**Hand-over note, spot welding robot for hire**

I visited a firm that hires out welding cells to car-part makers for model launches and short runs. They need a floor-standing six-axis robot arm with a servo-driven C-type spot welding gun. Volume is about 400 a year.

**Work**
- Payload is 165 kg, gun included, with its centre of mass up to 300 mm ahead of the tool face and 200 mm off its axis.
- Reach is at least 2.3 m from the turning axis to the wrist centre, in every direction round the base.
- The three main axes run at 90°/s or more, the wrist at 130°/s.
- Both rolling axes of the wrist turn at least 300° each way without winding up the gun's supplies.
- Spots repeat within ±0.3 mm.
- The gun gives 4 kN, with a throat 480 mm deep and 150 mm of opening.
- With the power off, it holds its load.

**What it meets**
- Tool face to ISO 9409-1-125-6-M10, and 16 mm caps to ISO 5821.
- The firm's floor plates have eight M20 threads, at ±354 / ±275 mm and ±275 / ±354 mm from the middle.
- Supply is three-phase 400 V, with 2.5 kW average draw for the arm, and cooling water at 4 bar. Controller and weld timer stand apart.

**Life on hire**
Units change halls several times a year, and strangers drive them into fixtures. The supplies near the gun and the wrist suffer first. A fitter must be able to change either as a complete unit on site. Arm and gun together stay under 1,600 kg for the firm's forklifts. Expect weld spatter, dust and splashed water: IP54.

It sells in the middle of the market, so cost counts, but a stopped line costs the hirer more.

The maker has sheet-metal, welding, machining, gear-cutting, moulding, painting and electronics shops, and buys castings, forgings, extrusions, heat treatment, plating, drives and bearings.

---

## What the load asks of each axis

165 kg weighs 1,619 N. With the tool face 215 mm ahead of the wrist centre, the load's lever is √(515² + 200²) = 552 mm, so J4 and J5 hold 1,619 × 0.552 = 894 N m. J6 holds 1,619 × 0.2 = 324 N m.

Links of 1,075 mm and √(1,280² + 225²) = 1,300 mm, on a shoulder 312 mm out, reach 312 + 1,075 sin 76° + 1,300 = 2,655 mm. At J3 the load gives 1,619 × 1.852 = 3,000 N m. Forearm and wrist add an estimated 1,100. At J2, load and arm come to an estimated 9,400 N m at full stretch.

## Carrying the arm, placing the motors, feeding the gun

| Choice | Option | Result |
|---|---|---|
| J2's moment | Motor alone | needs twice the 4,600 N m of a 5.5 kW drive |
| | Counterweight 0.6 m behind J2 | 6,000 / (9.81 × 0.6) = 1,020 kg; breaks the mass limit |
| | **Spring balancer** | 40 kN × 0.15 m = 6,000 N m |
| J5 and J6 motors | At the wrist | 2 × 12.4 kg × 9.81 × 1.28 m = 311 N m more on J3, and 130 mm square motors among the panels |
| | **Behind the elbow, on nested shafts** | forearm tube only 130 mm across |
| Supplies across J6 | Hoses looped round the gun | the C arm catches them |
| | **Rotary joint** | J6 turns freely |

## Motors and reducers

Main motors are rated at 30 N m and wrist motors at 12 N m, and all run up to 4,000 rpm. I count 80% efficiency.

| Axis | Ratio | Through the gearing, N m | Reducer rating, N m | Needed, N m | Speed, °/s |
|---|---|---|---|---|---|
| J1 | 37.34 × 96/20 = 179 | 4,300 | 4,900 | inertia only | 110 |
| J2 | 192.75 | 4,600 | 4,900 | about 4,900 | 110 |
| J3 | 192.75 | 4,600 | 4,900 | about 4,100 | 110 |
| J4 | 125 × 52/42 = 155 | 1,490 | 1,000 | 894 | 150 |
| J5 | 120 × 52/42 = 149 | 1,430 | 1,000 | 894 | 150 |
| J6 | 81 × 52/42 = 100 | 960 | 600 | 324 | 220 |

J5's unit has a ratio of 121, but its case turns with the axis, so the wrist body sees 120. The reducers' main bearings are the joint bearings. J2 works hardest with the lower arm about 30° forward and the forearm level: an estimated 6,800 N m, less 1,900 from the balancer, whose lever is still short there. The balancer's 6,000 N m belong to J2's far end. At 40° forward, where the controller stops J2, it gives 26.7 kN × 0.104 m = 2,800 of an estimated 7,600 N m, which leaves 4,800. J4 and J5 keep about 100 N m for the wrist's own weight, or 50 kg at 0.2 m; its mass is to be checked against that.

J1 turns an estimated 2,800 kg m² at full stretch. Its 9,800 N m peak gives 3.5 rad/s², or just over half a second to full speed.

## A full circle at the base

A fixed stop 32 mm wide and a 40 mm dog, at 318 mm radius, would block 72/318 rad = 13° of the circle. So the stop swings in a pocket: the turret's dog throws it over, and J1 passes 180° each way before it bears.

The harness rises through J1's hollow reducer, in a guard tube with 82 mm clear in its liners. It has 1,240 mm between its tie and its clamp to take the twist.

## The balancer's path through the castings

Two nested springs, of 30 and 22 mm wire, give 21 kN with the arm upright and 40 kN at full reach. They are wound in opposite hands. The case swings on trunnions between the turret's cheeks, and the rod pulls on a finger of the lower arm.

That pull enters the hollow arm far outboard, so a bulkhead carries it across the beam to the shoulder hub. The turret's pedestal is a box with 20 mm side walls, because balancer and J1 twist it.

## A wrist that lifts off

Three spur pairs drive the nested shafts. J4's shaft ends in its reducer's splined input. The other two slide into splined couplings on short shafts inside the wrist. Twelve M10 bolts free the wrist with its mitre gears still set, and the splines let the forearm grow with heat.

The forearm tube is 130 mm outside and 96 mm inside where it is most stressed. About 2,840 N m there, over a modulus of 151,500 mm³, gives 19 MPa at rest.

## Supplies that slide along the forearm

J4 and J5 together draw an estimated 380 mm of the gun's supplies toward the wrist. A collar with 415 mm of stroke pulls them back. Its spring has 0.31 N/mm, so it gives 50 N at rest and 179 N at the stop. This stretch plugs in at both ends. Its guides are split and its tube is two halves, so it comes off whole.

## The gun

The C arm is 50 mm plate. At the root of its lower leg, 4.5 kN × 545 mm on a section 50 × 91 mm gives 36 MPa. Stiffness rules: the nose gives an estimated 4.3 mm, which the cylinder's 20 mm of travel past contact takes up along with cap wear.

A laminate disc and sleeves insulate the gun from the wrist. Water runs to both electrodes and the transformer side by side, so no cap gets water already warmed by another.

## Materials and processes at 400 a year

| Pieces | Material | Process and what it asks |
|---|---|---|
| Base, turret, lower arm, balancer case, wrist body, tilting housing | ductile iron | sand cast, machined; draft, cores with openings to hold them |
| Elbow housing, forearm | aluminium A356 | sand cast, machined; light, as J2 and J3 carry them |
| Eight motor gears | 42CrMo4 | hobbed last on ground bores, then nitrided outside; no quench to distort them |
| Short wrist shafts, transfer shafts, idler | 16MnCr5 | turned, hobbed, case-hardened |
| J4 and J5 long shafts; J6's | 42CrMo4; 16MnCr5 | turned or milled, hobbed, ground |
| Balancer rod; its bushes | hardened shaft steel; phosphor bronze | ground and chromed; turned |
| C arm, gun plates, gun flange | aluminium 7075-T6 | milled or routed; flange turned and milled |
| Electrode holders, conductors | copper | turned, milled or bent; silver-plated, at least on the contact faces |
| Panel, pan, brackets | steel S235 | laser cut, some bent |

Patterns for sand casting suit this volume and allow closed, cored boxes. Motors, reducers, bearings, mitre gears, servo cylinder, transformer and rotary joint are bought.

## Assembly and service

1. Base, J1 reducer, centre gear, turret.
2. Lower arm with J2's reducer, then the balancer, closed in a press and pinned on with jack screws behind its springs.
3. Elbow; then forearm and wrist, built on a bench.
4. Rotary joint, and the gun as a finished unit.
5. Harnesses and connector panel. The panel comes off on a service loop with everything plugged.

## Check against the brief

| Target | Verdict |
|---|---|
| 165 kg anywhere in reach | J3 to J6 met on torque; the tilting load on their main bearings is to be tested. J2 met for holds: the worst, with the lower arm about 30° forward, asks 4,900 / 192.75 = 25 N m of the motor's 30, as gear friction costs torque only in motion. Lifting there takes about 4,900 N m against 4,600, though well inside its 12,250 peak, so the mean torque over a working cycle must be shown to stay under 4,600. The gun's own centre of mass lies an estimated 370 mm ahead, so the other 55 kg must sit within about 160 mm of the tool face |
| Reach 2.3 m, all round | met by the links: 2,655 mm with J2 at its far end, ±180°, and 2,303 mm at 40° forward, where the controller stops J2 to spare the shoulder conduit; the conduit's bend at that angle is to be checked |
| 90 and 130°/s | met in short moves: 110, and 150 or more. At full load and speed J2 takes 4,900 × 1.92 = 9.4 kW and J3 7.9 kW, more than their 5.5 kW motors give for long: their heating over the hardest cycle is to be worked out, and larger motors fitted if it is too much |
| Wrist rolls of 300° | J6 met: ±360° through the rotary joint. J4 missed in part: it also turns ±360°, but wraps the supplies round the wrist as the collar lets them out; their life is to be tested. Only a second rotary joint, on J4, would end this, at more cost and more load on J3: does the firm want it? It must go round the forearm, as the nested shafts fill the middle, and one of that bore has still to be found. With J5 past about 88° the C arm can strike the supplies' front guide, whose corner stands 225 mm off the forearm's axis. So past 85° the controller keeps J6 within a quarter turn of where the C arm points away from the forearm, and it stops J5 at 110°, before the hoses over the gun reach that guide |
| ±0.3 mm | to be tested; gears and splines leave an estimated 0.14 mm of lost motion from J6 and 0.04 from J5 |
| 4 kN, 480 mm, 150 mm | met: 4.5 kN, 545 mm, 170 mm |
| Holds with power off | met: J2's brake holds 60 × 192.75 = 11,565 N m, against 9,400 even without the balancer, and J5's 12 × 149 = 1,788 against 894 and the wrist's own weight |
| Tool face, caps, floor plates | met: six M10 on a 125 mm circle; 16 mm caps; eight 24 mm holes for M20 at ±354 / ±275 and ±275 / ±354 mm |
| 1,600 kg | met: specified at 1,270 kg; the links as drawn add up to about 1,430, so the specification must be corrected |
| Moves between halls, knocks | not shown: the turret's deck has two M16 threads for transport brackets, but the brackets and a place for the forks aren't in the model yet. After a knock, gauge holes find each axis's zero again; what a crash does to gears and gun flange is to be worked out |
| 400 V, 2.5 kW | voltage met; average draw to be tested |
| Water at 4 bar | to be tested; an estimated 3 bar gives each cap 4 l/min |
| IP54 | specified for motors, plugs and the sealed grease rooms, with a dust and splash test to come; missed inside the base, which drains and is open through J1, and where the encoder board sits. A cover must enclose the board and the socket backs, sealed round every cable and loose core, and still pass the base's window; the board leaves 6 mm to the window's edge, and whether wall and seal fit in that is to be checked. Against spatter, the bare PU hoses at the electrodes need a flame-retardant sleeve |
| Wrist and supplies changed as units | met for the wrist, for the supplies from elbow to rotary joint and for the gun's short leads beyond. Moulded to the joint, those leads could only be changed with it, so they have a plug like that of the wrist's supplies. It sits 126 mm off J6's axis, where its 64 mm ring passes the hanger screws' heads by 2 mm. Behind its socket the joint's outlet has only 20 − 15 = 5 mm, in which weld cores of 35 mm² and the water must turn into the joint; whether they fit, or the outlet must be longer, is to be checked with the joint's maker |
| Middle price | not costed, which must be done before release; nitriding and the peening of the springs are bought in and still unpriced |

Two more points stay open. The shoulder conduit at J2's far end, and the wrist's supplies with J4 and J5 both at their ends, bend tighter than they should. Both carry 500 V beside water, so the controller stops J2 at 40° forward, and J5 at 85° while J4 is past 300° either way. That costs some reach, but 2.3 m needs J2 only 40° forward: 312 + 1,075 sin 40° + 1,300 = 2,303 mm. Whether the bends at these limits are wide enough for the cables is to be checked. Jobs that work near them often will wear the supplies sooner.

Open points, which the model below doesn't have yet:

- Release waits for the sealed cover, the hoses' sleeves, the transport brackets and a place for the forks, for the sums on J2's and J3's motors, for the check of the cables' bends at the limits of J2, J4 and J5, for that of the room in the rotary joint's outlet, and for the costing.
- J4's winding waits for the firm's answer.

design.py (build123d, millimetres) builds the pieces and their assembly, and ends with product, the parts list, where each made piece names the folder of its shop programs. Its other words: bodies: what moves as one, the first standing still; joins: how the copies of a body hold; joints: a tree, each at 0 in the pose drawn; holds_by: the pair that keeps a setting, or hand, or load; stops: copies that meet at the end of a range; loops: pins that close a linkage; couples: gears, screws, belts and cables; followers: pushed along until they touch; springs: their two ends; order: each copy with the way it comes from, and how far; show: about six seconds of the product at work; stands: false if it is held, hung or bolted down; mounted: what a wall, door or bench holds; pushed: stays until it is moved on; yearly: how many are made in a year; spec: the ratings, loads, sizes and flows of such a product; drives: what moves each axis; tools: tool points with their payload; harnesses: wires and cables with their ends, holds and runs, cut to length; tolerances: datums, sizes and fits that matter, by piece. Part 1 of 6:

FILE: design.py
"""Six-axis spot welding robot, 165 kg payload, with a C-type servo gun.

Each link has a frame of its own: x forward, y to the robot's left, z up when its axis stands at zero.
A corner written (u, v, r) is rounded with radius r. Turned outlines are (radius, height).
"""

import math
from collections import namedtuple
from functools import cache

from build123d import *


X, Y, Z = Vector(1, 0, 0), Vector(0, 1, 0), Vector(0, 0, 1)

# ---------------------------------------------------------------- axes
SHOULDER_X, SHOULDER_Z, ARM_LENGTH, ELBOW_OFFSET, FOREARM_REACH, FLANGE_REACH = 312, 670, 1075, 225, 1280, 215
POSE = {"J1": 15, "J2": -44, "J3": -13, "J4": 0, "J5": -22, "J6": 0}  # J3 is counted from square to the lower arm
RANGE = {"J1": (-180, 180), "J2": (-60, 76), "J3": (-72, 170), "J4": (-360, 360), "J5": (-125, 125), "J6": (-360, 360)}
# J1 meets its swing stop, and J2 and J3 their buffers, 1.5 to 7 degrees past their ranges.
# These are the ranges of the mechanics. To spare the supplies, the controller stops J2 at 40 degrees forward and J5 at 110 either way, or at 85 while J4 is past 300; past 85 of J5 it also limits J6.
GAUGE_HOLE = (6, 6)  # across, deep: a two-pin gauge drops into a pair of these when their axis stands at zero

# ---------------------------------------------------------------- shop sizes
STOCK, LEAD, FIT, TIGHT, DRAFT = 3, 0.8, 0.04, 0.01, 2  # machining stock, lead-in chamfer, play of a spigot, grip of a press fit, draft in degrees
LEAN = 1 / 50  # draft of a long wall, and of a face that is machined afterwards
LARGE_FIT, SHELL_GRIP, END_FLOAT = 0.1, 0.05, 1  # play of a large spigot; oversize of a wrapped bush; room behind a shaft's second bearing
PITCH = {3: 0.5, 4: 0.7, 5: 0.8, 6: 1, 8: 1.25, 10: 1.5, 12: 1.75, 16: 2, 20: 2.5}
CLEARANCE = {3: 3.4, 4: 4.5, 5: 5.5, 6: 6.6, 8: 9, 10: 11, 12: 13.5, 16: 17.5, 20: 22}
HEAD = {3: (5.5, 2.5), 4: (7, 3), 5: (8.5, 4), 6: (10, 5), 8: (13, 6), 10: (16, 8), 12: (18, 10), 16: (24, 14), 20: (30, 17)}  # ISO 4762: across, key
COUNTERBORE = {4: 8, 5: 10, 6: 11, 8: 15, 10: 18, 12: 20, 16: 26}
Key = namedtuple("Key", "shaft width height sunk length")  # DIN 6885
KEY_45, KEY_32, KEY_30, KEY_24, KEY_15 = Key(45, 14, 6, 4, 28), Key(32, 10, 8, 5, 50), Key(30, 8, 5, 3, 16), Key(24, 8, 7, 4, 36), Key(15, 5, 5, 3, 12)
KEY_ROOM = 0.2

# ---------------------------------------------------------------- motors and reducers: sizes of their class
Motor = namedtuple("Motor", "square corner pilot circle screw flange length brake cap_d cap key reach end_screw rotor socket power signal way")
MAIN_MOTOR = Motor(174, 48, 114.3, 200, 12, 18, 230, 56, 104, 38, KEY_32, 65, 12, 100, 40, (107, 0, -202), (68, 0, -249), X)
WRIST_MOTOR = Motor(130, 38, 110, 145, 8, 14, 190, 48, 64, 36, KEY_24, 50, 8, 72, 23, (49, 0, -210), (0, 0, -240), -Z)
MOTOR_COLLAR = 5
# Heights run from the carrier's output face toward the input.
Reducer = namedtuple("Reducer", "flange body carrier bore length case ear o_ring case_circle carrier_circle ratio")
REDUCER = {
    "J1": Reducer(500, 420, 360, 128, 130, (15, 130), (70, 110), 120, 465, 305, 37.34),
    **dict.fromkeys(("J2", "J3"), Reducer(334, 284, 253, 53, 137, (10, 132), (25, 55), 64, 310, 200, 192.75)),
    "J4": Reducer(210, 176, 156, 58.1, 75, (9, 72), (20, 50), 58, 192, 134, 125),
    "J5": Reducer(210, 176, 156, 30.1, 70, (6, 70), (30, 67), 22, 192, 124, 121),
    "J6": Reducer(184, 150, 126, 15.1, 60, (3, 58), (16, 38), 46, 168, 102, 81),
}
O_CORD, O_GROOVE = 2.5, (2, 3.4)  # groove: deep, wide
CARRIER_O_RING = {"J1": 336, "J2": 228, "J3": 164, "J4": 90, "J5": 140}  # bores; outside the bolts where these pass through the carrier; J6's carrier is closed
FLANGE_O_RING, COVER_O_RING = 118, 170
LIP_SEAL = (5, 6)  # section of a reducer's output seal: high, wide
INPUT_GEAR = (50, 100)  # J2 and J3: across, long

# ---------------------------------------------------------------- gears
# The motor gears run at up to 17 m/s. They are hobbed last, to grade 6, from 42CrMo4 at 30 HRC, on their ground bores, and no quench follows; their flanks see 740 MPa at most.
Gear = namedtuple("Gear", "module teeth width")
J1_PINION, J1_WHEEL, WRIST_PINION, WRIST_WHEEL = Gear(3, 20, 30), Gear(3, 96, 24), Gear(2, 42, 22), Gear(2, 52, 18)
TRANSFER, TRANSFER_IDLER = Gear(2, 23, 14), Gear(2, 31, 14)
SPLINE = {"J4": Gear(1.25, 34, 28), "J5": Gear(0.6, 48, 20), "J6": Gear(0.6, 23, 16)}  # involute and flank-centred; each long shaft slides in one as the forearm warms
SPLINE_PLAY, SPLINE_NECK = 0.02, {"J4": (39, 12), "J5": (27.1, 8), "J6": (12.1, 8)}  # the hob runs out into the neck: across, long
NECK_FLATS = {"J5": 25, "J6": 11.2}  # these two long shafts pass the lathe's length, so their necks are milled eight-sided
BACKLASH, MITRE_BACKLASH = 0.05, 0.03  # off each tooth; with the splines, J6 has 0.14 of lost motion at the electrode and J5 0.04
Mitre = namedtuple("Mitre", "module teeth face dish back hub key")  # dish and back, which is the shoulder behind its shim: from the cone's apex
J5_MITRE, J6_MITRE = Mitre(2.5, 28, 11, 35, 57, 48, KEY_30), Mitre(2.5, 18, 8, 16, 33, 27, KEY_15)
SHIM_T, SHIM = 1, {"J5": (30.1, 37), "J6": (15.1, 21)}  # chosen in steps of 0.05 to set each mitre pair's backlash
BEARING = {"6822": (110, 140, 16), "6009": (45, 75, 16), "6006": (30, 55, 13), "6202": (15, 35, 11), "6902": (15, 28, 7), "6201": (12, 32, 10), "BS2-2207": (35, 72, 28)}
HOUSING = {number: outside - TIGHT for number, (_, outside, _) in BEARING.items()}
NEEDLE, THRUST, THRUST_WASHER = (15.02, 19, 13), (15.1, 28, 5.95), (15.2, 24, 1.5)  # cage K15x19x13; AXK1528 with its washers and shim
STEADY, STEADY_BORE, STEADY_X = (15.02, 21, 14), 20.98, 800  # sealed drawn cup HK1514-2RS in its N6 bore; the one in the forearm keeps the inner shaft from whirling

# ---------------------------------------------------------------- base
FOOT, FOOT_CORNER, FOOT_HIGH = 780, 75, 36
ANCHOR, ANCHOR_D, ANCHOR_BOSS = (354, 275), 24, (48, 8)  # boss: across, high
BASE_PAD, BASE_PAD_TOP = [(-75, 300), (75, 300), (75, 356, 8), (-75, 356, 8)], 125  # on the left wall
PAN, PAN_SUNK, PAN_CIRCLE = (728, 2), 8, 712  # the harness loop of J1 glides on this sheet, which closes the base underneath
PLINTH, PLINTH_TOP, PLINTH_CORNER, PLINTH_HIGH, BASE_WALL = 656, 620, 80, 205, 12
J1_SEAT, BASE_BOSS, WELL_FLOOR, COLLAR_TOP = 185, 138, 181, 288
BASE_CONE = [(0, 20), (352, 20), (314, 226, 20), (278, 238, 10), (275, COLLAR_TOP, 4), (0, COLLAR_TOP)]
BASE_ROOM = [(0, -20), (347, -20), (313, 166, 10), (200, 166, 10), (180, BASE_BOSS - STOCK), (0, BASE_BOSS - STOCK)]
BASE_WELL = [(0, J1_SEAT + 9), (196, J1_SEAT + 9), (204, WELL_FLOOR, 5), (257, WELL_FLOOR, 8), (262, 300), (0, 300)]
# J1's swing stop lies in a pocket of the base's lug. The turret's dog tips it over from either side, and so gets past 180 degrees before it bears on the pocket's lip.
BASE_LUG, BASE_LUG_TOP, J1_STOP_ANGLE = [(240, -76), (346, -76, 12), (368, -54, 12), (368, 54, 12), (346, 76, 12), (240, 76)], 268, -45  # outward, across
J1_STOP_R, J1_STOP_Z, J1_STOP_SWING, J1_STOP, J1_STOP_PIN, J1_STOP_SHIM = 318, 222, 36, (105, 32), (16, 80), (16.2, 22, 2)  # stop: long, square
J1_DOG, J1_DOG_Z = [(255, -20), (334, -20, 4), (334, 20, 4), (255, 20)], (296, 376)
PANEL_X, PANEL_Y, PANEL_Z, PANEL, PANEL_WINDOW, PANEL_T = -375, -30, 110, (400, 132), (356, 96), 5
GASKET_T, LIMITER, EARTH_WASHER = 3, (6.4, 10, 2), (5.3, 10, 1)  # the panel is drawn down onto the limiters, which squeezes the foam by a third
SOCKET_Y, SOCKET, SOCKET_CUT, SOCKET_HOLES, SOCKET_DEEP = (124, 68, 12, -44), (43, 113, 28), (35, 82), (32, 103), 12  # bulkhead housings of size 16B, three for power and one for signals
BATTERY_Y, BATTERY_BOX, CELL = -134, (78, 68), (33, 61)
BOARD, BOARD_HOLES, BOARD_T, BOARD_SPACER = (136, 78), (126, 68), 1.6, 12
ENCODER_PINS = ["+5V", "GND", "{}_DATA_P", "{}_DATA_N", "VBAT", "GND", "SHIELD"]
SIGNAL_PINS = ["5V_IN", "5V_IN", *(f"{j}_DATA_P" for j in POSE), "SHIELD", "GND", "GND", *(f"{j}_DATA_N" for j in POSE), "SHIELD"]
GUARD_TUBE = [(45.8, -8), (69, -8), (69, 0), (50 - LARGE_FIT / 2, 0), (50 - LARGE_FIT / 2, 266), (48.5, 270), (45.8, 270), (45, 270 - LEAD), (45, LEAD - 8)]
GUARD_LINER = [(43, -30), (44.5, -30), (45.1, -27), (45.1, 0), (50, 0), (50, 7), (49, 8), (45, 8), (42, 5), (41, 0), (41, -24)]  # one in each mouth, so that the harness never meets the steel
INLET_AT, INLET_FLANGE, INLET_HOLES, INLET_TAIL = (-170, -345, 80), (76, 8), 60, (48, 34)  # the gun's supplies enter the base's right side

# ---------------------------------------------------------------- turret
TURRET_FOOT, DECK_UNDER, DECK_TOP, J1_MOTOR_Z, GEAR_ROOM_TOP = 295, 358, 388, 400, 366
TURRET_RING = [(0, TURRET_FOOT - STOCK), (281, TURRET_FOOT - STOCK), (281, 326, 8), (262, 340, 6), (262, DECK_UNDER), (280, DECK_UNDER), (279, DECK_TOP, 10), (0, DECK_TOP)]
DECK = [(352, -150, 20), (345, 60, 150), (235, 262, 200), (95, 350, 180), (-455, 350), (-455, -20), (-200, -20), (0, -150)]
DECK_WINDOW = [(-420, 60, 30), (-295, 60, 20), (-190, 275, 20), (-420, 275, 30)]
DRUM_R, DRUM_FACE, DRUM_BACK, DRUM_FLOOR, J2_MOTOR_Y = 235, -10, -156, -140, -162
DRUM = [(0, J2_MOTOR_Y - STOCK), (128, J2_MOTOR_Y - STOCK), (132, DRUM_BACK), (DRUM_R - 4, DRUM_BACK, 45), (DRUM_R, DRUM_FACE, 4), (0, DRUM_FACE)]
DRUM_ROOM = [(0, -180), (54, -180), (54, DRUM_FLOOR), (139, DRUM_FLOOR), (139, -52), (172, -52), (176, -96, 6), (216, -96, 6), (219, 0), (0, 0)]
DATUM_PAD = (72, 72)  # a flat on each drum, on which the casting stands to be machined
PEDESTAL = [(92, 375), (345, 375), (372, 440, 60), (500, 548), (312, 600), (104, 600)]
PEDESTAL_Y = (-144, -13)
PEDESTAL_POCKET, PEDESTAL_WALL = [(116, 392, 8), (296, 392, 12), (306, 460), (300, 540), (122, 570)], 20  # walled on both sides, as the balancer and J1 twist the pedestal
PEDESTAL_WINDOW = (64, 80, 24, 168, 430)  # in the right wall, to hold the core and to drain: wide, high, corner, x, z
PEDESTAL_HAUNCH = [(250, 320), (281, 320), (345, DECK_UNDER), (250, DECK_UNDER)]  # carries the deck's overhang into the ring, and passes over J1's swing stop
NOSE = [(345, 362), (418, 362), (392, 415), (380, 436), (345, 432)]  # carries the J2 buffers
NOSE_Y = (-30, 42)
NOSE_WEB = [(370, 425), (392, 415), (420, 466), (370, 450)]  # leads the pedestal's left wall on into the drum's lip
BUFFER, BUFFER_Y = (36, 25), 19
TRUNNION_X, TRUNNION_Z, BALANCER_Y = -590, 625, 165
LEFT_CHEEK_Y, RIGHT_CHEEK_Y, CHEEK_WEB = (312, 350), (-20, 18), 14
CHEEK_HEEL = [(-575, 510, 120), (-470, DECK_UNDER, 30)]
LEFT_CHEEK = [(300, DECK_UNDER), (300, 396), (50, 420, 260), (-90, 548, 300), (-275, 628, 500), (-652, 744, 98), (-726, 584, 90), *CHEEK_HEEL]
RIGHT_CHEEK = [(-105, DECK_UNDER), (-125, 480, 60), (-630, 715, 70), (-690, 592, 70), *CHEEK_HEEL]
LEFT_CHEEK_PLAN = [(-760, 350), (95, 350, 180), (222, 270), (202, 238), (84, 312, 142), (-760, 312)]
LEFT_POCKET = [(-20, 408, 15), (-30, 455, 15), (-120, 530, 60), (-290, 604, 60), (-505, 668, 15), (-520, 520, 40), (-455, 408, 15)]
RIGHT_POCKET = [(-150, 408, 15), (-156, 466, 20), (-505, 628, 15), (-520, 520, 40), (-455, 408, 15)]
J1_MOTOR_ANGLE = -108
CENTRE_GEAR_Z, CENTRE_BEARING_Z, CENTRE_CIRCLE, CENTRE_WEB, J1_SEAL = 336, 272, 148, (120, 15), (100, 130, 12)
CENTRE_HUB = [(52, 0), (55 + TIGHT, 0), (55 + TIGHT, 16), (59, 16), (59, 20), (68.5, 20), (68.5, 54), (85, 54), (85, 64), (60, 64), (60, 88), (59, 88), (59, 94),
              (55 + TIGHT, 94), (55 + TIGHT, 110), (52, 110)]

# ---------------------------------------------------------------- lower arm
ARM_ROWS = [  # z, rear x, front x, inner y, outer y, radius of the outer front corner
    (-125, -226, 228, 10, 268, 56), (-25, -218, 228, 10, 271, 56), (75, -192, 219, 8, 275, 54), (175, -166, 186, 6, 279, 50), (275, -154, 151, 12, 285, 44),
    (375, -151, 135, 52, 292, 38), (475, -150, 129, 104, 300, 33), (575, -150, 127, 150, 308, 29), (675, -150, 127, 182, 315, 27),
    (775, -151, 129, 199, 322, 26), (875, -153, 135, 204, 328, 26), (975, -156, 147, 204, 333, 26), (1075, -159, 159, 204, 336, 26)]
ARM_CORNER, ARM_WALL = 26, 12
ARM_FACE, ARM_WEB, FINGER_INNER, EAR_Y = -6, 20, 240, (120, 148)
SHOULDER_HUB, SHOULDER_TILT, SHOULDER_ROUND = 102, 12, 46  # the hub is a bowl as wide as the drum, whose face rises toward the front: y of that face on the axis, its tilt, its edge
SHOULDER_EYE, SHOULDER_BEAD, MOUTH_ROUND = 166, 8, 9  # radii of the opening in that face, of the bead round it, and of the edge of the arm's mouth
ARM_RELIEF = [(0, STOCK), (60, STOCK, 4), (66, ARM_FACE - STOCK), (0, ARM_FACE - STOCK)]
ARM_FLOOR = [(0, -60), (DRUM_R, -60), (DRUM_R, 22), (135, 22, 6), (123, 42, 6), (77, 42, 6), (65, ARM_WEB, 6), (0, ARM_WEB)]
CRANK_X, CRANK_Z, CRANK_FACE = -150, -15, 272
ARM_MOUTH = [(300, 44), (165, 30, 200), (0, -50, 300), (-188, -92, 58), (-220, 12, 58), (-144, 116, 160), (-120, 228, 34), (-300, 270), (-300, -200), (300, -200)]
ARM_FORK = [(60, -200), (60, 24), (-100, 150), (-300, 150), (-300, -200)]
ARM_HEEL = [(-184, 120), (-150, 262), (-137, 262), (-110, 230), (-40, 230), (-154, 120)]  # leads the rear wall down onto the hub, under the balancer's rod
ARM_HEEL_SIDE = [(16, 120), (50, 120), (84, 205, 70), (170, 240), (170, 262), (16, 262)]
# A bulkhead follows the hub's rim across the beam, from the front wall to the rear one, and takes the balancer's pull from the finger into the hub
ARM_BULKHEAD = [(240, 20), (186, 20), (180, 126, 150), (82, 222, 150), (-170, 222), (-170, 270), (-113, 270), (-99, 238, 12), (84, 238, 150), (140, 196, 20), (240, 196)]
BULKHEAD_WINDOW = (124, 96, 30, 36, 180)  # for the harness: wide, deep, corner, x, y
ARM_DISH, ARM_DISH_R = (-271, BALANCER_Y, 350), 146  # a hollow in the rear wall, into which the balancer's cap dips while the rear buffer is squeezed
CLEVIS_RIB = [(-95, -52, 8), (-62, -44, 8), (-62, 70), (-82, 200, 40), (-113, 270), (-135, 270), (-104, 195, 20), (-95, 90)]
CLEVIS_EAR = [(-80, -52), (-192, -72, 42), (-192, 24, 42), (-80, 70)]
EAR_BOSS = (44, 1.5)  # across, high; left as cast, so it stands well clear of the bearing and of the crank pin's step
FRONT_LUG = [(200, 45), (306, 70, 10), (296, 132, 25), (205, 200, 150), (120, 290), (100, 150)]
REAR_LUG = [(-173, -100), (-234, -135, 5), (-252, -96, 10), (-215, -20)]
LUG_Y = (-3, 40)
HUB_R, HUB_FACE, J3_FACE, HUB_FLOOR, HUB_POCKET_R = 166, 199, 205, 230, 120
HUB_RELIEF = [(0, 180), (58, 180), (50, J3_FACE + STOCK, 4), (0, J3_FACE + STOCK)]
ARM_HUB = [(0, HUB_FACE - STOCK), (HUB_R, HUB_FACE - STOCK), (HUB_R - 3, 341, 24), (0, 341)]
HUB_POCKET = [(0, HUB_FLOOR - STOCK), (80, HUB_FLOOR - STOCK, 4), (86, HUB_FLOOR + STOCK), (HUB_POCKET_R, HUB_FLOOR + STOCK), (148, 250, 8), (148, 316, 8), (HUB_POCKET_R, 326), (HUB_POCKET_R + 3, 360), (0, 360)]
HUB_WINDOW = [(-75, 238, 15), (75, 238, 15), (75, 312, 15), (-75, 312, 15)]
ARM_CLAMPS, HAND_HOLE = [(30, 225, 300), (0, 293, 720)], (120, 90, 30)  # feet of the harness clamps inside, each with a hand hole in the wall opposite
ARM_PAD, ARM_PAD_Y = (140, 32, 8, 15, 322), (282, 298)  # raised on the outer wall: long, wide, corner, x, z
SHOULDER_CLAMP, SHOULDER_CLAMP_TURN = (112, 192, -57), 155  # holds the conduit in the arm's mouth
SHOULDER_POST, SHOULDER_POST_T = [(10, -92), (140, -92, 60), (189, -106, 8), (228, -23, 8), (196, -8, 8), (140, -22, 60), (10, -22)], 18
J3_STOP_Z, J3_STOP, J3_STOP_SPIGOT, J3_STOP_BOSS = 838, (49, 58, 36), (36, 18), 72  # sleeve: free bore, outside, long
J3_STOP_PIN = [(8.75, -17), (17, -17), (18 - FIT / 2, -16), (18 - FIT / 2, 0), (25, 0), (25, 35), (24, 36), (13, 36), (13, 19), (8.75, 19)]

# ---------------------------------------------------------------- balancer: heights from its trunnion, along the rod
CASE_R, CASE_REAR, CASE_MOUTH, CASE_BORE, CASE_BOSS, CAP_T, CAP_CIRCLE = 135, -158, 488, 232, 145, 22, 251
CASE_OUTSIDE = [(0, CASE_REAR), (CASE_R, CASE_REAR + 5, 30), (CASE_R, CASE_MOUTH + STOCK), (0, CASE_MOUTH + STOCK)]
CASE_INSIDE = [(0, CASE_REAR - 25), (37, CASE_REAR - 25), (37, CASE_REAR + 13), (125, CASE_REAR + 16, 22), (125, 425, 20), (110, 456), (110, 520), (0, 520)]
CASE_PLUG, JACK_CIRCLE = (80, 8), 110  # jack screws round the plug take up the springs while the pins are fitted
LIFTING_BOSSES, LIFTING_BOSS = (-65, 330), (40, 156)  # on top, tapped for eyebolts: across, out from the axis
ROD_D, ROD_LENGTH, ROD_SETBACK = 50, 764, 90
ROD_GROUND = ROD_D - 0.1  # 49.94 over its chrome, in bushes that close to 50.03 as they are pressed in
SPRING_PILOTS, PILOT_HIGH, CAP_SPIGOT = (164, 110), 20, 4  # both springs are centred at both ends, 1 clear all round
GUIDE_D, GUIDE_LENGTH, GUIDE_SPIGOT, GUIDE_CIRCLE, BUSH_SEAT = 72, 240, 6, 90, (58, 40)  # a tube on the cap carries the rod in two bushes
CAP_INNER = -CAP_SPIGOT - PILOT_HIGH
BALANCER_CAP = [(29, CAP_INNER + GUIDE_SPIGOT + 1), (GUIDE_D / 2, CAP_INNER + GUIDE_SPIGOT + 1), (GUIDE_D / 2, CAP_INNER + LEAD), (GUIDE_D / 2 + LEAD, CAP_INNER),
                (SPRING_PILOTS[0] / 2 - 2, CAP_INNER), (SPRING_PILOTS[0] / 2, CAP_INNER + 2), (SPRING_PILOTS[0] / 2, -CAP_SPIGOT),
                (CASE_BORE / 2 - 1, -CAP_SPIGOT), ((CASE_BORE - LARGE_FIT) / 2, 1 - CAP_SPIGOT), ((CASE_BORE - LARGE_FIT) / 2, 0), (CASE_R, 0), (CASE_R, CAP_T - 1),
                (CASE_R - 1, CAP_T), (29.8, CAP_T), (29, CAP_T - LEAD)]
GUIDE_TUBE = [(29.8, -GUIDE_LENGTH), (GUIDE_D / 2 - 1, -GUIDE_LENGTH), (GUIDE_D / 2, 1 - GUIDE_LENGTH), (GUIDE_D / 2, -28), (GUIDE_D / 2 + 3, -25), (SPRING_PILOTS[1] / 2 - 2, -25), (SPRING_PILOTS[1] / 2, -23), (SPRING_PILOTS[1] / 2, 0),
              ((GUIDE_D - FIT) / 2, 0), ((GUIDE_D - FIT) / 2, GUIDE_SPIGOT - 1), (GUIDE_D / 2 - 1, GUIDE_SPIGOT), (29.8, GUIDE_SPIGOT), (29, GUIDE_SPIGOT - LEAD),
              (29, GUIDE_SPIGOT - BUSH_SEAT[1]), (27, GUIDE_SPIGOT - BUSH_SEAT[1]), (27, BUSH_SEAT[1] - GUIDE_LENGTH), (29, BUSH_SEAT[1] - GUIDE_LENGTH), (29, LEAD - GUIDE_LENGTH)]
GUIDE_BUSH = [(25.8, 0), (29.03, 0), (29.03, BUSH_SEAT[1] - 2), (28.2, BUSH_SEAT[1]), (25.8, BUSH_SEAT[1]), (25.04, BUSH_SEAT[1] - LEAD), (25.04, LEAD)]
GREASE_GROOVE = (4, 26)  # along the bush, so that the cap's nipple feeds both: wide, out to
ROD_WIPER = (ROD_D - 0.6, 58, 5)  # the room between it and the bush holds grease
CAP_NIPPLE, CAP_NIPPLE_TILT = Vector(0, -42, CAP_T - 3), 30  # it slants into that room, from a spot face in the cap
SPRING_SEAT = [(11, -20), (66, -20), (70, -30), (112, -30), (113, -29), (113, -PILOT_HIGH), (SPRING_PILOTS[0] / 2, -PILOT_HIGH), (SPRING_PILOTS[0] / 2, -2), (SPRING_PILOTS[0] / 2 - 2, 0),
               (SPRING_PILOTS[1] / 2, 0), (SPRING_PILOTS[1] / 2, PILOT_HIGH - 2), (SPRING_PILOTS[1] / 2 - 2, PILOT_HIGH), (25.8, PILOT_HIGH), (ROD_D / 2, PILOT_HIGH - LEAD), (ROD_D / 2, 0), (11, 0)]
Spring = namedtuple("Spring", "wire outer coils free")
# The outer spring is coiled right-handed and the inner one left-handed; both have ground ends and are shot-peened.
OUTER_SPRING, INNER_SPRING = Spring(30, 226, 10.5, 725), Spring(22, 156, 15.5, 705)  # 21 kN with the arm upright, 40 kN at full reach
ROD_BEARING, ROD_EYE_D, ROD_STUD = BEARING["BS2-2207"], 100, (20, 70)  # the rod pulls through a sealed spherical roller bearing
ROD_NIPPLE = -30  # on top of the eye, where it clears the clevis rib from stop to stop
TRUNNION_BUSH, TRUNNION_SUNK, PIN_CIRCLE = (40, 44, 20), 4, 64
TRUNNION_PIN = [(0, -55.8), (19, -55.8), (20 - FIT / 2, -54), (20 - FIT / 2, 0), (42, 0), (42, 7), (41, 8), (0, 8)]
CRANK_PIN = [(0, -152), (11.5, -152), (12.5 - FIT / 2, -150), (12.5 - FIT / 2, -121), (16.7, -121), (17.5 - TIGHT, -120), (17.5 - TIGHT, -92.7), (21, -92.7), (24 - FIT / 2, -89), (24 - FIT / 2, 0),
             (41, 0), (41, 7), (40, 8), (0, 8)]

# ---------------------------------------------------------------- elbow housing and forearm
J3_MOTOR_Y, ELBOW_BACK, ELBOW_FLOOR, J3_SEAT_Y, ELBOW_R = 43, 47, 65, 150, 178
ELBOW_PARTING = 96  # the housing is moulded with J3 upright, and its walls fall away from this plane
ELBOW_DRUM = [(0, J3_MOTOR_Y - STOCK), (116, J3_MOTOR_Y - STOCK), (120, ELBOW_BACK), (ELBOW_R - 2, ELBOW_BACK, 25), (ELBOW_R, ELBOW_PARTING), (ELBOW_R - 2, J3_SEAT_Y + STOCK), (0, J3_SEAT_Y + STOCK)]
ELBOW_ROOM = [(0, 20), (54, 20), (54, ELBOW_FLOOR), (162, ELBOW_FLOOR, 10), (162, 107, 8), (139, 111), (139, J3_SEAT_Y + STOCK), (172, J3_SEAT_Y + STOCK), (174, 200), (0, 200)]
GEAR_CASE, GEAR_CASE_CORNER, GEAR_CASE_X, GEAR_CASE_WALL, GEAR_CASE_MOUTH = 276, 42, (100, 240, 300), 14, 150
GUSSET = [(122, 296, -92), (62, 300, -80), (-132, 128, 84)]  # z, front x, right y
GUSSET_LEFT, GUSSET_WALL, GUSSET_WEB = 192, 30, 28
ELBOW_LUG = [(-5, 165), (-5, 262, 8), (40, 262, 30), (120, 215), (120, 120)]
LUG_POCKET, LUG_POCKET_DEEP = [(24, 182, 5), (24, 248, 5), (40, 248, 12), (90, 218, 5), (90, 162, 5)], 24
LUG_ROOT = [(-5, 165), (-5, 205, 8), (120, 205), (120, 120)]
ELBOW_CLAMP, ELBOW_CLAMP_TILT, ELBOW_CLAMP_TURN = Vector(215, 124, 356), 40, -72  # on the gear case's left shoulder, where it aims the conduit at the elbow's hub
ELBOW_COUPLER = (122, -68, 7)  # foot of the clamp in which the wrist's dress plugs in, on a rib across the top
CLAMP_SHELF = (96, 28)  # long, and how far it runs down past the clamp's middle
COUPLER_RIB = [(106, -111, 6), (140, -111, 6), (145, ELBOW_PARTING + 1), (101, ELBOW_PARTING + 1)]
EQUIPMENT_PAD, EQUIPMENT_HOLES = [(232, 210), (292, 213, 8), (292, 283, 8), (232, 286)], (262, 248, 36, 46)  # four M8 on the left side: x, z, and apart in each
FOREARM_TIP, FOREARM_CIRCLE, FOREARM_FLANGE = 915, 230, (252, 22)
FOREARM_OUTSIDE = [(0, 289), (78, 289), (78, 297), (126, 297), (126, 324.5, 2), (92, 326, 12), (70, 385, 150), (65, 470, 300), (64, 775, 50), (104, 822, 22), (105, 918), (0, 918)]
FOREARM_INSIDE = [(0, 270), (28, 270), (28, 324), (64, 328, 8), (51, 385), (48, 470), (48, 620), (46, 780, 30), (78, 826, 6), (28, 842), (28, 869), (85, 869), (85, 940), (0, 940)]
# The J4 shaft is located by one bearing at the forearm's root; its front end rides in the spline of the reducer's input.
FOREARM_BEARING, FOREARM_SPIGOT, J4_SEAL, J4_SEAL_X, J4_INPUT_X = 292, 8, (45, 65, 8), (312, 848), 870
J4_INPUT = [(23.5, 0), (29, 0), (29, 65), (32, 65), (32, 75), (29, 75), (29, 80), (20, 80), (20, 3.5)]
DRESS_GUIDE_X, DRESS_GUIDE_Z = (125, 780), 270  # the gun's cables slide through two guides in line, on the gear case and on a post of the forearm
DRESS_POST = (24, 84)  # thick, wide
DRESS_TRUMPET = (63, 69, 26, 70)  # each guide's mouth: bore, outside, long, and the radius that the dress runs over
RETRACT_TUBE, RETRACT_SPIGOT, RETRACT_COLLAR = (62, 68), 12, (42, 61.7, 32)  # the tube's two halves are screwed to a spigot of each guide, and the collar slides in them
RETRACT_SEAM = 0.4  # between the halves
RETRACT_SPRING, RETRACT_STROKE = Spring(3.4, 57, 28.5, 730), 415  # shot-peened music wire; it draws the cables back with 50 to 180 N
RETRACT_CUP = 58.6  # bore of the collar's skirt, with room for the coil to grow as it is pressed
ZERO_PLATE, ZERO_PLATE_AT = (70, 24, 2), (872, 108)
# The three nested shafts. where: the motor's bearing from the forearm's axis; wheel: its rear face; hub: across, long;
# keys: from the shaft's rear end; seats of bearings and seals, and collars: from, to, oversize. A bearing is pressed up to a shim on a collar, or to a snap ring.
Train = namedtuple("Train", "key bore start end where wheel hub keys seats ring", defaults=(None,))
SnapRing = namedtuple("SnapRing", "at bore outside thick")
TRAIN = {
    "J4": Train(KEY_45, 33, 220, 898, 225, 200, (66, 92), (21,), ((72, 102, TIGHT),), SnapRing(88, 43.8, 48.4, 1.5)),
    "J5": Train(KEY_30, 18, 182, 920, 135, 165, (48, 40), (9.5,), ((23, 37, TIGHT), (37, 47, 1))),
    "J6": Train(KEY_15, 0, 108, 938, 45, 132, (32, 37), (48,), ((61, 73, TIGHT), (73, 83, 1), (690, 708, -TIGHT))),
}
# The wrist has short shafts of its own, whose couplings slide off the long ones: it comes away as a unit, with its gears set
Stub = namedtuple("Stub", "key bore start end keys seats ring", defaults=(None,))
WRIST_SHAFT = {
    "J5": Stub(KEY_30, 16, 966, 1242, (266,), ((28, 41, TIGHT), (41, 244, 6), (244, 257, TIGHT))),
    "J6": Stub(KEY_15, 0, 940.4, 1264, (314.6,), ((24, 42, -TIGHT), (286, 304, -TIGHT))),
}
COUPLING_DRILL = {"J5": 27.5, "J6": 12.5}  # for the broach's pilot
COUPLING, SHAFT_LEAD = {"J5": (38, 92), "J6": (22, 42)}, (0.4, 1.5)  # across, long; the cone on a shaft's end: deep, long
WHEEL_BEARING = {"J4": "6006", "J5": "6202"}  # these wheels carry the tail of the next shaft inside
OUTBOARD_CAP = (HOUSING["6902"], 4)  # the J6 wheel runs between two bearings: the second lies in the gear case's rear wall, under this cap
CIRCLIP, CIRCLIP_PLAY = {"6006": SnapRing(3, 48, 58, 2), "6202": SnapRing(2.5, 30, 37, 1.5), "6201": SnapRing(2.8, 27.3, 33.7, 1.2)}, 0.1  # DIN 472, in a bearing seat's mouth
BEARING_SUNK = {j: CIRCLIP[number].at + CIRCLIP[number].thick for j, number in WHEEL_BEARING.items()}
MITRE_RING, J5_MITRE_RING = SnapRing(18.7, 14.3, 19, 1), SnapRing(33.5, 28.6, 36, 1.5)  # DIN 471, from the cone's apex: they keep the mitre gears on; the one on the hollow shaft has a set screw
WHEEL_NOSE = {"J4": (27, 1), "J5": (19.5, 6), "J6": (11, 5)}  # radius, long: it bears on an inner ring only

# ---------------------------------------------------------------- wrist
J4_FACE, WRIST_REAR, WRIST_R, WRIST_NOSE, J5_FACE, WRIST_RIGHT = -315, -323, 104, 50, 45, -50
WRIST_FLANGE = [(0, WRIST_REAR - STOCK), (WRIST_R, WRIST_REAR - STOCK), (WRIST_R, -268, 16), (74, -240, 30), (60, -180, 100), (42, -135), (0, -135)]
NECK, NECK_CORNER, BOLT_POCKET = (93, 100), 34, (19, 116)
WRIST_ROOM = [(0, -350), (24, -350), (24, -265), (42, -253, 10), (42, -200), (32, -140), (32, -88), (24, -78), (24, -53), (38.5, -53, 3), (38.5, -18), (34.5, -14), (34.5, 100), (0, 100)]
WRIST_CAP, J5_PILOT, CROSS_PILOT = (75, 7), 80, 50
HAND_R, HAND_RING_R, HAND_FRONT, HAND_GAP, HAND_LEFT, HAND_RIGHT, GEAR_FLOOR = 93, 106, 160, (-54, 48), 75, -98, -68
HAND_THROAT = [(-150, -130), (156, -130), (74, -12), (73.5, 0), (74, 12), (156, 130), (-150, 130)]
HAND_ROOM = [(0, 108), (30, 108, 8), (30, HAND_FRONT - 21), (72, HAND_FRONT - 21), (72, 170), (0, 170)]
MITRE_ROOM, MITRE_ROOM_Y, CARRIER_RELIEF_Y, CHEEK_HOLE = [(81, -27, 26), (150, -29), (150, 29), (81, 27, 26)], (-28, 8), 17, 82
CHEEK_R, TRANSFER_ROOM_R, COVER_T, TRANSFER_Y, CROSS_BEARINGS = (66, 48), (50, 32), 4, -78, (-33, -57)
CHEEK_SEAL = (75, 90, 8)  # the reducer's main bearings alone carry J5; the right cheek meets the wrist body only through this seal
CROSS_HOUSING = [(18.3, -17), (24, -17), (25 - FIT / 2, -16), (25 - FIT / 2, 0), (36.7, 0), (CHEEK_SEAL[0] / 2, 2.5), (CHEEK_SEAL[0] / 2, 21.2), (36.7, 22), (14.5, 22), (14.5, 18),
                 (HOUSING["6202"] / 2, 18), (HOUSING["6202"] / 2, -16.2)]
IDLER_SPIGOT, IDLER_FOOT, IDLER_SCREWS, IDLER_LIP, IDLER_HUB = (10, 12), (26, 68, 9), 50, 2, (44, 16)  # the pin's foot is screwed down along the tooth force: wide, long, thick
IDLER_PIN = [(0, -IDLER_SPIGOT[1]), (4.5, -IDLER_SPIGOT[1]), (IDLER_SPIGOT[0] / 2 + TIGHT, 1 - IDLER_SPIGOT[1]), (IDLER_SPIGOT[0] / 2 + TIGHT, 0), (IDLER_FOOT[1] / 2, 0), (IDLER_FOOT[1] / 2, IDLER_FOOT[2]),
             (8, IDLER_FOOT[2]), (8, 12), (6 + TIGHT / 2, 12), (6 + TIGHT / 2, 21.3), (5.5, 21.8), (0, 21.8)]
SPACER_LONG = CROSS_BEARINGS[0] - CROSS_BEARINGS[1] - BEARING["6202"][2]
BEARING_SPACER = [(14.5, 0), (17.4, 0), (17.4, SPACER_LONG), (14.5, SPACER_LONG)]
# The inner spacer backs the layshaft's first bearing while the shaft is pressed through; its collar centres it in the outer one
INNER_SPACER = [(7.75, 0), (11, 0), (11, 3), (14, 3), (14, SPACER_LONG - 3), (11, SPACER_LONG - 3), (11, SPACER_LONG), (7.75, SPACER_LONG)]
J5_COVER = [(0, 5), (88.05, 5), (88.05, LEAD), (88.8, 0), (105, 0), (105, 11), (103, 13), (84, 13), (78, 19), (70, 19), (66, 17), (0, 17)]
FLANGE_T, FLANGE_CIRCLE = 17, 125  # ISO 9409-1-125-6-M10: rim 160 h8, recess 80 H7, dowel 10 H7
TOOL_FLANGE = [(20.8, -FLANGE_T), (79, -FLANGE_T), (80, 1 - FLANGE_T), (80, -1), (79, 0), (40.8, 0), (40, -LEAD), (40, -8), (20, -8), (20, LEAD - FLANGE_T)]

# ---------------------------------------------------------------- gun: from the middle of the tool flange
# A rotary joint in the black drum takes weld power, servo lines and water across J6, so that no hose winds round the gun, where the C arm would catch it.
ROTARY_T, ROTARY_R, ROTARY_NECK, ROTARY_COLLAR = 85, 95, 80, 69
ROTARY_ROTOR = [(25, -5), (39, -5), (39.95, -4), (39.95, 0), (ROTARY_NECK, 0), (ROTARY_NECK, ROTARY_COLLAR), (ROTARY_R, ROTARY_COLLAR), (ROTARY_R, ROTARY_T, 3),
                (40.8, ROTARY_T), (40, ROTARY_T - LEAD), (40, ROTARY_T - 8), (25, ROTARY_T - 8)]  # both faces: ISO 9409-1-125-6-M10
ROTARY_STATOR_X, ROTARY_PORT = (3, ROTARY_COLLAR - 1), (-140, 50)  # the dress plugs into the brush box on the right side
ROTARY_BRUSH_BOX, ROTARY_OUTLET = [(-50, 72), (-178, 92, 32), (-178, 12, 30), (-102, 12), (-102, -28, 2), (-80, -28)], (-126, 72, 20)  # outlet: y, square, long; the gun's leads plug in here, clear of the hanger screws' heads
TORQUE_STAY, TORQUE_STAY_T = [(110, -47, 8), (132, -47, 8), (175, -28, 20), (268, -28, 5), (268, 10, 5), (140, 10, 10), (110, -30, 8)], 4  # ties the stator to the gear cover
DISC_T = 12
INSULATING_DISC = [(25, -5), (39, -5), (39.95, -4), (39.95, 0), (82, 0), (82, DISC_T), (39.95, DISC_T), (39.95, DISC_T + 4), (39, DISC_T + 5), (25, DISC_T + 5)]
GUN_FLANGE_D, GUN_FLANGE_X, GUN_FLANGE_BORE, GUN_FLANGE_LEAD, GUN_HALF = 176, (119, 110, 150), 80, 2, 70  # x of the bolts' seat, of the head's root and of its front
GUN_FLANGE_FOOT = ROTARY_T + DISC_T
HANGER_X, HANGER_HIGH, HANGER_T, HANGER_SEAM = (112, 475), 170, 12, (5, 2)
HEAD_SHIM_T = 0.5  # on each side of the flange's head; picked from 0.3 to 0.7, as the transformer's width sets the hanger plates apart
TRANSFORMER_X, TRANSFORMER_HALF, PRIMARY_BOX = (156, 400), 80, (215, 385, 120, 52)  # box: from, to, wide, high
SIDE_T = 15
SIDE_IN = GUN_HALF - SIDE_T
SIDE_PLATE = [(412, 85, 8), (505, 85, 30), (566, 14, 20), (566, -132, 14), (535, -168, 20), (535, -248, 10), (412, -248, 8)]
ROOT_X, ROOT_Z, C_ARM_T, C_ARM_NOSE = (417, 528), (-246, -140), 50, 575
C_ARM = [(420, ROOT_Z[1], 5), (525, ROOT_Z[1], 5), (525, -268, 12), (535, -282, 5), (535, -340, 8), (105, -430, 45), (105, -692, 45), (C_ARM_NOSE, -684, 4), (C_ARM_NOSE, -748, 8), (65, -786, 30), (3, -728, 40),
         (3, -558, 30), (-7, -540, 6), (-7, -512, 6), (3, -494, 30), (3, -372, 40), (60, -334, 40), (86, -330, 20), (98, -321, 4), (114, -318, 4), (130, -323, 20), (420, -278, 20)]  # its nose gives 4.3 mm under the rated 4.5 kN
NOSE_SLIT = (3, 125, 510, -785)  # the nose clamps the round holder: wide, the saw's diameter, and its middle's last x and z
ROOT_INSULATOR_T, ROOT_SLEEVE, ROOT_COLLAR, ROOT_WASHER = 3, (12.5, 18, 139), (12.5, 28, 3), (13, 24, 2.5)  # the sleeves insulate the bolts and dowel the arm
ROOT_T, ROOT_MARGIN, ROOT_SHIM_T = 48, 4, 0.5  # the arm's root is faced on both sides; the shim is picked from 0.3 to 0.8 to fill the measured gap
ROOT_PAD = [(x, z, 8) for x, z in ((ROOT_X[0] - ROOT_MARGIN, ROOT_Z[0] - ROOT_MARGIN), (ROOT_X[1] + ROOT_MARGIN, ROOT_Z[0] - ROOT_MARGIN),
                                   (ROOT_X[1] + ROOT_MARGIN, ROOT_Z[1] + ROOT_MARGIN), (ROOT_X[0] - ROOT_MARGIN, ROOT_Z[1] + ROOT_MARGIN))]
BOND_WASHER = (8.4, 15, 0.8)  # under each end of the strap that earths the welding circuit
ELECTRODE_X, OPENING, OVERTRAVEL, FOLLOW_UP = 650, 170, 10, 20  # follow-up: stroke past contact, for the C arm's give and the caps' wear
HOLDER_T, HOLDER_WIDE, HOLDER_D, HOLDER_START, FIXED_TOP = 46, 24, 36, 480, -688
# The fixed holder is a round bar that tapers from the C arm's nose and turns up into its shank. Its outlines are (up or across, along).
HOLDER_REACH = ELECTRODE_X - HOLDER_START
HOLDER_END = HOLDER_REACH + HOLDER_WIDE / 2

FIXED_HOLDER = [(0, 0), (17, 0), ((HOLDER_D - FIT) / 2, 1), ((HOLDER_D - FIT) / 2, 144), (27, 153), (27, HOLDER_END + 1), (0, HOLDER_END + 1)]
HOLDER_SIDE = [(19, 0), (19, 90), (11, HOLDER_END - HOLDER_WIDE, 9), (HOLDER_T / 2, HOLDER_END - HOLDER_WIDE), (HOLDER_T / 2, HOLDER_END + 0.5), (-12.5, HOLDER_END + 0.5, 17), (-19, 84), (-19, 0)]
HOLDER_PLAN = [(side * u, *rest) for side in (1, -1) for u, *rest in [(19, 0), (19, 96), (HOLDER_WIDE / 2, 109, 12), (HOLDER_WIDE / 2, HOLDER_END, 11)][::side]]
HOLDER_WAYS = [(30.5, 620, -4), (19, 600, 3)]  # feed and return, drilled from the rear and plugged: depth under the shank, then x and height of the port
HOLDER_STEPS = (68, 124)  # depths at which a way narrows from 7 to 6 and to 5
MOVING_UNDER, INSULATOR_T, ROD_PLATE, HOLDER_NECK, HOLDER_TAIL_T = -298, 4, (44, 18, 14), (26, 12), 20  # plate: square, thick, corner; neck: across, long
MOVING_TAIL = [(626, -22, 14), (672, -22, 14), (672, 22, 14), (636, 22, 12), (612, 68, 6), (572, 68, 6), (572, 26, 8)]
HOLDER_SLEEVE = (5.2, 7, 32, 10, 1.5)
SHANK_THREAD, SHANK_RELIEF, SHANK_O_RING, SHANK_PORT, CAP_AT = 15, (13.8, 3), (13.8, 2.4), 17.5, 90  # the O-ring lies in the thread's relief
SHANK = [(4.5, -SHANK_THREAD), (7, -SHANK_THREAD), (8, 1 - SHANK_THREAD), (8, -SHANK_RELIEF[1]), (SHANK_RELIEF[0] / 2, -SHANK_RELIEF[1]), (SHANK_RELIEF[0] / 2, 0), (11, 0), (11, 20), (8, 62),
         (8, CAP_AT - 2), (6, CAP_AT - 2), (6, CAP_AT), (5.6, CAP_AT + 8), (4, CAP_AT + 8), (4, 43), (4.5, 43)]
SHANK_FLATS = (19, 5, 17)  # across, from, to
ELECTRODE_CAP = [(6, 0), (8, 0), (8, 20, 6), (0, 20), (0, 10), (5.5, 10)]  # ISO 5821, 16 across, taper 1:10
# The cylinder's housings, from the rod up: rear x, front x, half width, corner, under, top
Housing = namedtuple("Housing", "rear front half corner under top")
CYLINDER_FOOT, CYLINDER_FRAME, CYLINDER_NOSE = Housing(488, 580, SIDE_IN, 6, -130, 8), Housing(570, 642, 58, 12, -186, -52), Housing(612, 684, 40, 14, -180, -100)
CYLINDER_FLANGE, CYLINDER_BEARING, CYLINDER_BRAKE = Housing(572, 706, 56, 14, 92, 106), Housing(578, 720, 60, 18, 110, 152), Housing(592, 724, SIDE_IN, 14, 155, 196)
CYLINDER_BARREL, CYLINDER_GUIDE, CYLINDER_GLAND, CYLINDER_TIES = 104, (590, 44), (56, 12), (596, 44, 10)  # across; x, across; across, high; x, y, across
CYLINDER_COVER = [(-108, 708, 54), (-44, 710, 53), (20, 710, 47), (52, 709, 40), (84, 705, 27)]  # the front housing: z, front x, half width
CYLINDER_CAP, CYLINDER_BOX, CYLINDER_PLINTH = (668, 68, 104), (620, 700, 62, 0, 140), 22  # x, radius, high; from, to, deep, under, top; the box's foot
FIXED_CONDUCTOR = [(335, -80), (430, -80, 6), (430, ROOT_Z[1], 12), (ROOT_X[1], ROOT_Z[1], 5), (ROOT_X[1], ROOT_Z[0], 5), (400, ROOT_Z[0], 5), (400, -110, 12), (335, -110)]  # it is the root's right cheek
# The shunt hangs in a narrow U between the transformer's pole and a bar that travels with the moving holder, and rolls along that bar.
SHUNT_Y, SHUNT_T, SHUNT_X, SHUNT_TOPS, SHUNT_BOTTOM, SHUNT_CLAMP = (28, 68), 11, (312, 388), (-202, -96), -284, (30, 8)  # clamp: high, thick
SHUNT_BAR_T, SHUNT_BAR_BEND, SHUNT_BAR_END = 12, 24, 612
MOVING_CONDUCTOR = [(296, -TRANSFORMER_HALF), (356, -TRANSFORMER_HALF), (356, -110, 3), (SHUNT_X[0], -110, 9), (SHUNT_X[0], -234, 2), (296, -234, 3)]
WATER_TUBE, WATER_TUBE_SEAT, SWIVEL_MOUTH = (4, 5), (4.9, 28), Vector(22, 0, 18)
Fitting = namedtuple("Fitting", "bore thread stud across high pitch hose")
FITTING, MAIN_FITTING, HOSE_CLIP = Fitting(6, 10, 7, 14, 22, 1, 8), Fitting(8, 16, 10, 22, 30, 1.5, 14), 20  # 4 litres a minute to each cap and 6 to the transformer take 3 bar
MANIFOLD_X, MANIFOLD_Y, MANIFOLD_Z, GALLERY_X, OUTLET_Y = (405, 475), -30, (150, 190), (422, 458), (-5, 15, 35)
GUN_SLEEVE, GUN_WASHER, GUN_PIN = (10.3, 12.7, 20, 25, 3), (10.5, 20, 4), (10, 24)  # sleeve: bore, shank, long, collar, high; its collar stands out round the steel washer
UPRIGHT, UPRIGHT_T = [(392, -8, 6), (468, -8, 6), (482, 194, 6), (400, 194, 6)], 5

# ---------------------------------------------------------------- harness fittings
Clamp = namedtuple("Clamp", "bore wide high long screws")  # DIN 3015 block clamps, which close on their bundles; the dress slides in its guide
TRUNK_CLAMP, DRESS_CLAMP, DRESS_GUIDE, GUN_CLAMP = Clamp(44.5, 86, 66, 30, 66), Clamp(48.3, 86, 66, 30, 66), Clamp(48, 80, 70, 30, 64), Clamp(33.7, 71, 58, 30, 52)
ARM_CLAMP = TRUNK_CLAMP._replace(bore=42)
BRACKET, BRACKET_T = (50, 42, 105), 4  # wide, foot, high
BASE_TIE = (-20, -112)  # the harness leaves J1 in most of a turn round the axis, and goes on from this tie in a loop that lets the panel come 250 off
AXIS_BRACKET, AXIS_BRACKET_T, AXIS_BRACKET_BEND, AXIS_BRACKET_Y, AXIS_CLAMP_Z = (50, 54, 40), 6, 8, 107, 490  # wide, foot, depth of the arm that holds the harness on J1's axis
SUPPLY_CLAMP, SUPPLY_CLAMP_TURN = (-330, RIGHT_CHEEK_Y[0], 490), 35
CONDUIT_BRACKETS, CONDUIT_BRACKET_T = [(-105, 372), (-385, 348)], 8  # x, z of the conduit on the left cheek
CONDUIT_BRACKET = [(-16, -52, 5), (16, -52, 5), (16, 98, 6), (42, 98, 5), (42, 122, 5), (-42, 122, 5), (-42, 98, 5), (-16, 98, 6)]
PLUG_FACE, PLUG_THREAD, PLUG_DEEP = 125, (48, 2), 15
COUPLER = [(0, -30), (DRESS_CLAMP.bore / 2, -30), (DRESS_CLAMP.bore / 2, 16), (27, 16), (27, 80), (32, 80), (32, PLUG_FACE, 5), (24, PLUG_FACE), (24, PLUG_FACE - PLUG_DEEP), (0, PLUG_FACE - PLUG_DEEP)]
DRESS_PLUG = [(0, 111), (24, 111), (24, PLUG_FACE), (32, PLUG_FACE), (32, 155, 4), (21, 170), (0, 170)]  # its ring screws into the coupler or the rotary joint
ANGLE_COUPLER, ANGLE_PORT = [*COUPLER[:6], (32, 134, 10), (0, 134)], (108, 42, 38)  # its inlet faces the turret: along, across, out


# ================================================================ frames and places
def at(origin, z_dir=Z, x_dir=None):
    """The place of a piece whose own z points along z_dir."""
    return Location(Plane(origin, x_dir=x_dir or (Y if abs(z_dir.X) > 0.5 else X), z_dir=z_dir))


def toward(axis, angle):
    """A unit vector square to axis: from x toward y about Z, from x toward z about Y, from y toward z about X."""
    u, v = (Y, Z) if axis.X else (X, Z) if axis.Y else (X, Y)
    return u * math.cos(math.radians(angle)) + v * math.sin(math.radians(angle))


def radial(angle, height):
    """A level sketch plane whose x points outward at an angle."""
    return Plane(Z * height, x_dir=toward(Z, angle), z_dir=Z)


def ring(centre, axis, circle, count, first=0, skip=()):
    return [Vector(centre) + toward(axis, first + 360 * k / count) * circle / 2 for k in range(count) if k not in skip]


def grid(centre, axis, across, up):
    """One, two or four points round a centre."""
    return [Vector(centre) + toward(axis, 0) * u + toward(axis, 90) * v for u in sorted({-across / 2, across / 2}) for v in sorted({-up / 2, up / 2})]


def point(place, p):
    return (place * Pos(Vector(p))).position


def way(place, v):
    return point(place, v) - place.position


def centres(a, b):
    return a.module * (a.teeth + b.teeth) / 2


SHOULDER = Vector(SHOULDER_X, 0, SHOULDER_Z)
ARM_TOP = Z * ARM_LENGTH
TRUNNION = Vector(TRUNNION_X, BALANCER_Y, TRUNNION_Z)
CRANK = Vector(CRANK_X, BALANCER_Y, CRANK_Z)
ARM_ON_TURRET = Pos(SHOULDER) * Rot(0, POSE["J2"], 0)
ROD_LINE = point(ARM_ON_TURRET, CRANK) - TRUNNION
ROD_REAR = ROD_LINE.length - ROD_SETBACK - ROD_LENGTH
SPRING_ENDS = {"Outer spring": (ROD_REAR - PILOT_HIGH, CASE_MOUTH - CAP_SPIGOT), "Inner spring": (ROD_REAR, CASE_MOUTH + CAP_INNER)}
SPRING_FITTED = {name: front - rear for name, (rear, front) in SPRING_ENDS.items()}

BASE = Rot(0, 0, 180)
TURRET = BASE * Rot(0, 0, POSE["J1"])
ARM = TURRET * ARM_ON_TURRET
BALANCER = TURRET * at(TRUNNION, ROD_LINE.normalized(), Y)
ELBOW = ARM * Pos(ARM_TOP) * Rot(0, -POSE["J3"], 0)
WRIST = ELBOW * Pos(FOREARM_REACH, 0, ELBOW_OFFSET) * Rot(POSE["J4"], 0, 0)
HAND = WRIST * Rot(0, -POSE["J5"], 0)
TOOL = HAND * Pos(FLANGE_REACH, 0, 0) * Rot(POSE["J6"], 0, 0)
FRAME = {  # each body, and the frame in which its pieces are placed
    "base": BASE, "turret": TURRET, "lower arm": ARM, "upper arm": ELBOW, "wrist": WRIST, "tilting housing": HAND, "gun": TOOL, "electrode": TOOL,
    "balancer": BALANCER, "balancer rod": BALANCER, "centre gear": TURRET, "J1 rotor": TURRET, "J2 rotor": TURRET, "J3 rotor": ELBOW,
    "J4 rotor": ELBOW, "J5 rotor": ELBOW, "J6 rotor": ELBOW, "J4 shaft": ELBOW, "J5 shaft": ELBOW, "J6 shaft": ELBOW,
    "J5 input": WRIST, "cross shaft": WRIST, "idler": HAND, "layshaft": HAND, "J6 input": HAND, "J1 stop": BASE, "retractor": ELBOW}


def along_forearm(x, z_dir=X):
    return at((x, 0, ELBOW_OFFSET), z_dir, Y)


J6_FACE = FLANGE_REACH - FLANGE_T
NECK_Y = (J5_FACE + WRIST_RIGHT) / 2
IDLER_X = centres(TRANSFER, TRANSFER_IDLER)
LAYSHAFT_X = 2 * IDLER_X
IDLER_END = Vector(IDLER_X, TRANSFER_Y - IDLER_LIP - BEARING["6201"][2], 0)
KEEPERS, KEEPER_WASHER = grid((LAYSHAFT_X, GEAR_FLOOR, 0), Y, 0, 46), (5.3, 15, 1.2)  # over the outer ring of the layshaft's bearing
FOREARM_KEEPERS = ring((FOREARM_BEARING, 0, ELBOW_OFFSET), X, 86, 3)  # and of the J4 shaft's
CROSS_ANGLE = 180 / J6_MITRE.teeth  # the gears stand tooth in gap
LAY_ANGLE = CROSS_ANGLE - POSE["J5"]
IDLER_ANGLE = -LAY_ANGLE * TRANSFER.teeth / TRANSFER_IDLER.teeth
CROSS, LAY, IDLER = at((0, 0, 0), -Y, toward(Y, CROSS_ANGLE)), at(X * LAYSHAFT_X, -Y, toward(Y, LAY_ANGLE)), at(X * IDLER_X, -Y, toward(Y, IDLER_ANGLE))
J5_INPUT = at((0, 0, 0), Y, toward(Y, 180 / J5_MITRE.teeth))
J6_INPUT = at(X * LAYSHAFT_X, X, toward(X, 180 - LAY_ANGLE - CROSS_ANGLE))
J5_MITRE_KEY, J6_MITRE_KEY = 48, 25  # the middle of each key, from the apex

CASE_AT = {"J1": ("turret", at(Z * J1_SEAT)), "J2": ("turret", at(SHOULDER, -Y)), "J3": ("upper arm", at(Y * J3_FACE, -Y)),
           "J4": ("upper arm", along_forearm(FOREARM_REACH + J4_FACE, -X)), "J5": ("tilting housing", at(Y * J5_FACE, Y)), "J6": ("tilting housing", at(X * J6_FACE, -X))}
CARRIER_AT = {"J1": ("base", at(Z * J1_SEAT)), "J2": ("lower arm", at((0, 0, 0), -Y)), "J3": ("lower arm", at(ARM_TOP + Y * J3_FACE, -Y)),
              "J4": ("wrist", at(X * J4_FACE, -X)), "J5": ("wrist", at(Y * J5_FACE, Y)), "J6": ("gun", at(X * -FLANGE_T, -X))}
J1_MOTOR = toward(Z, J1_MOTOR_ANGLE) * centres(J1_PINION, J1_WHEEL) + Z * J1_MOTOR_Z
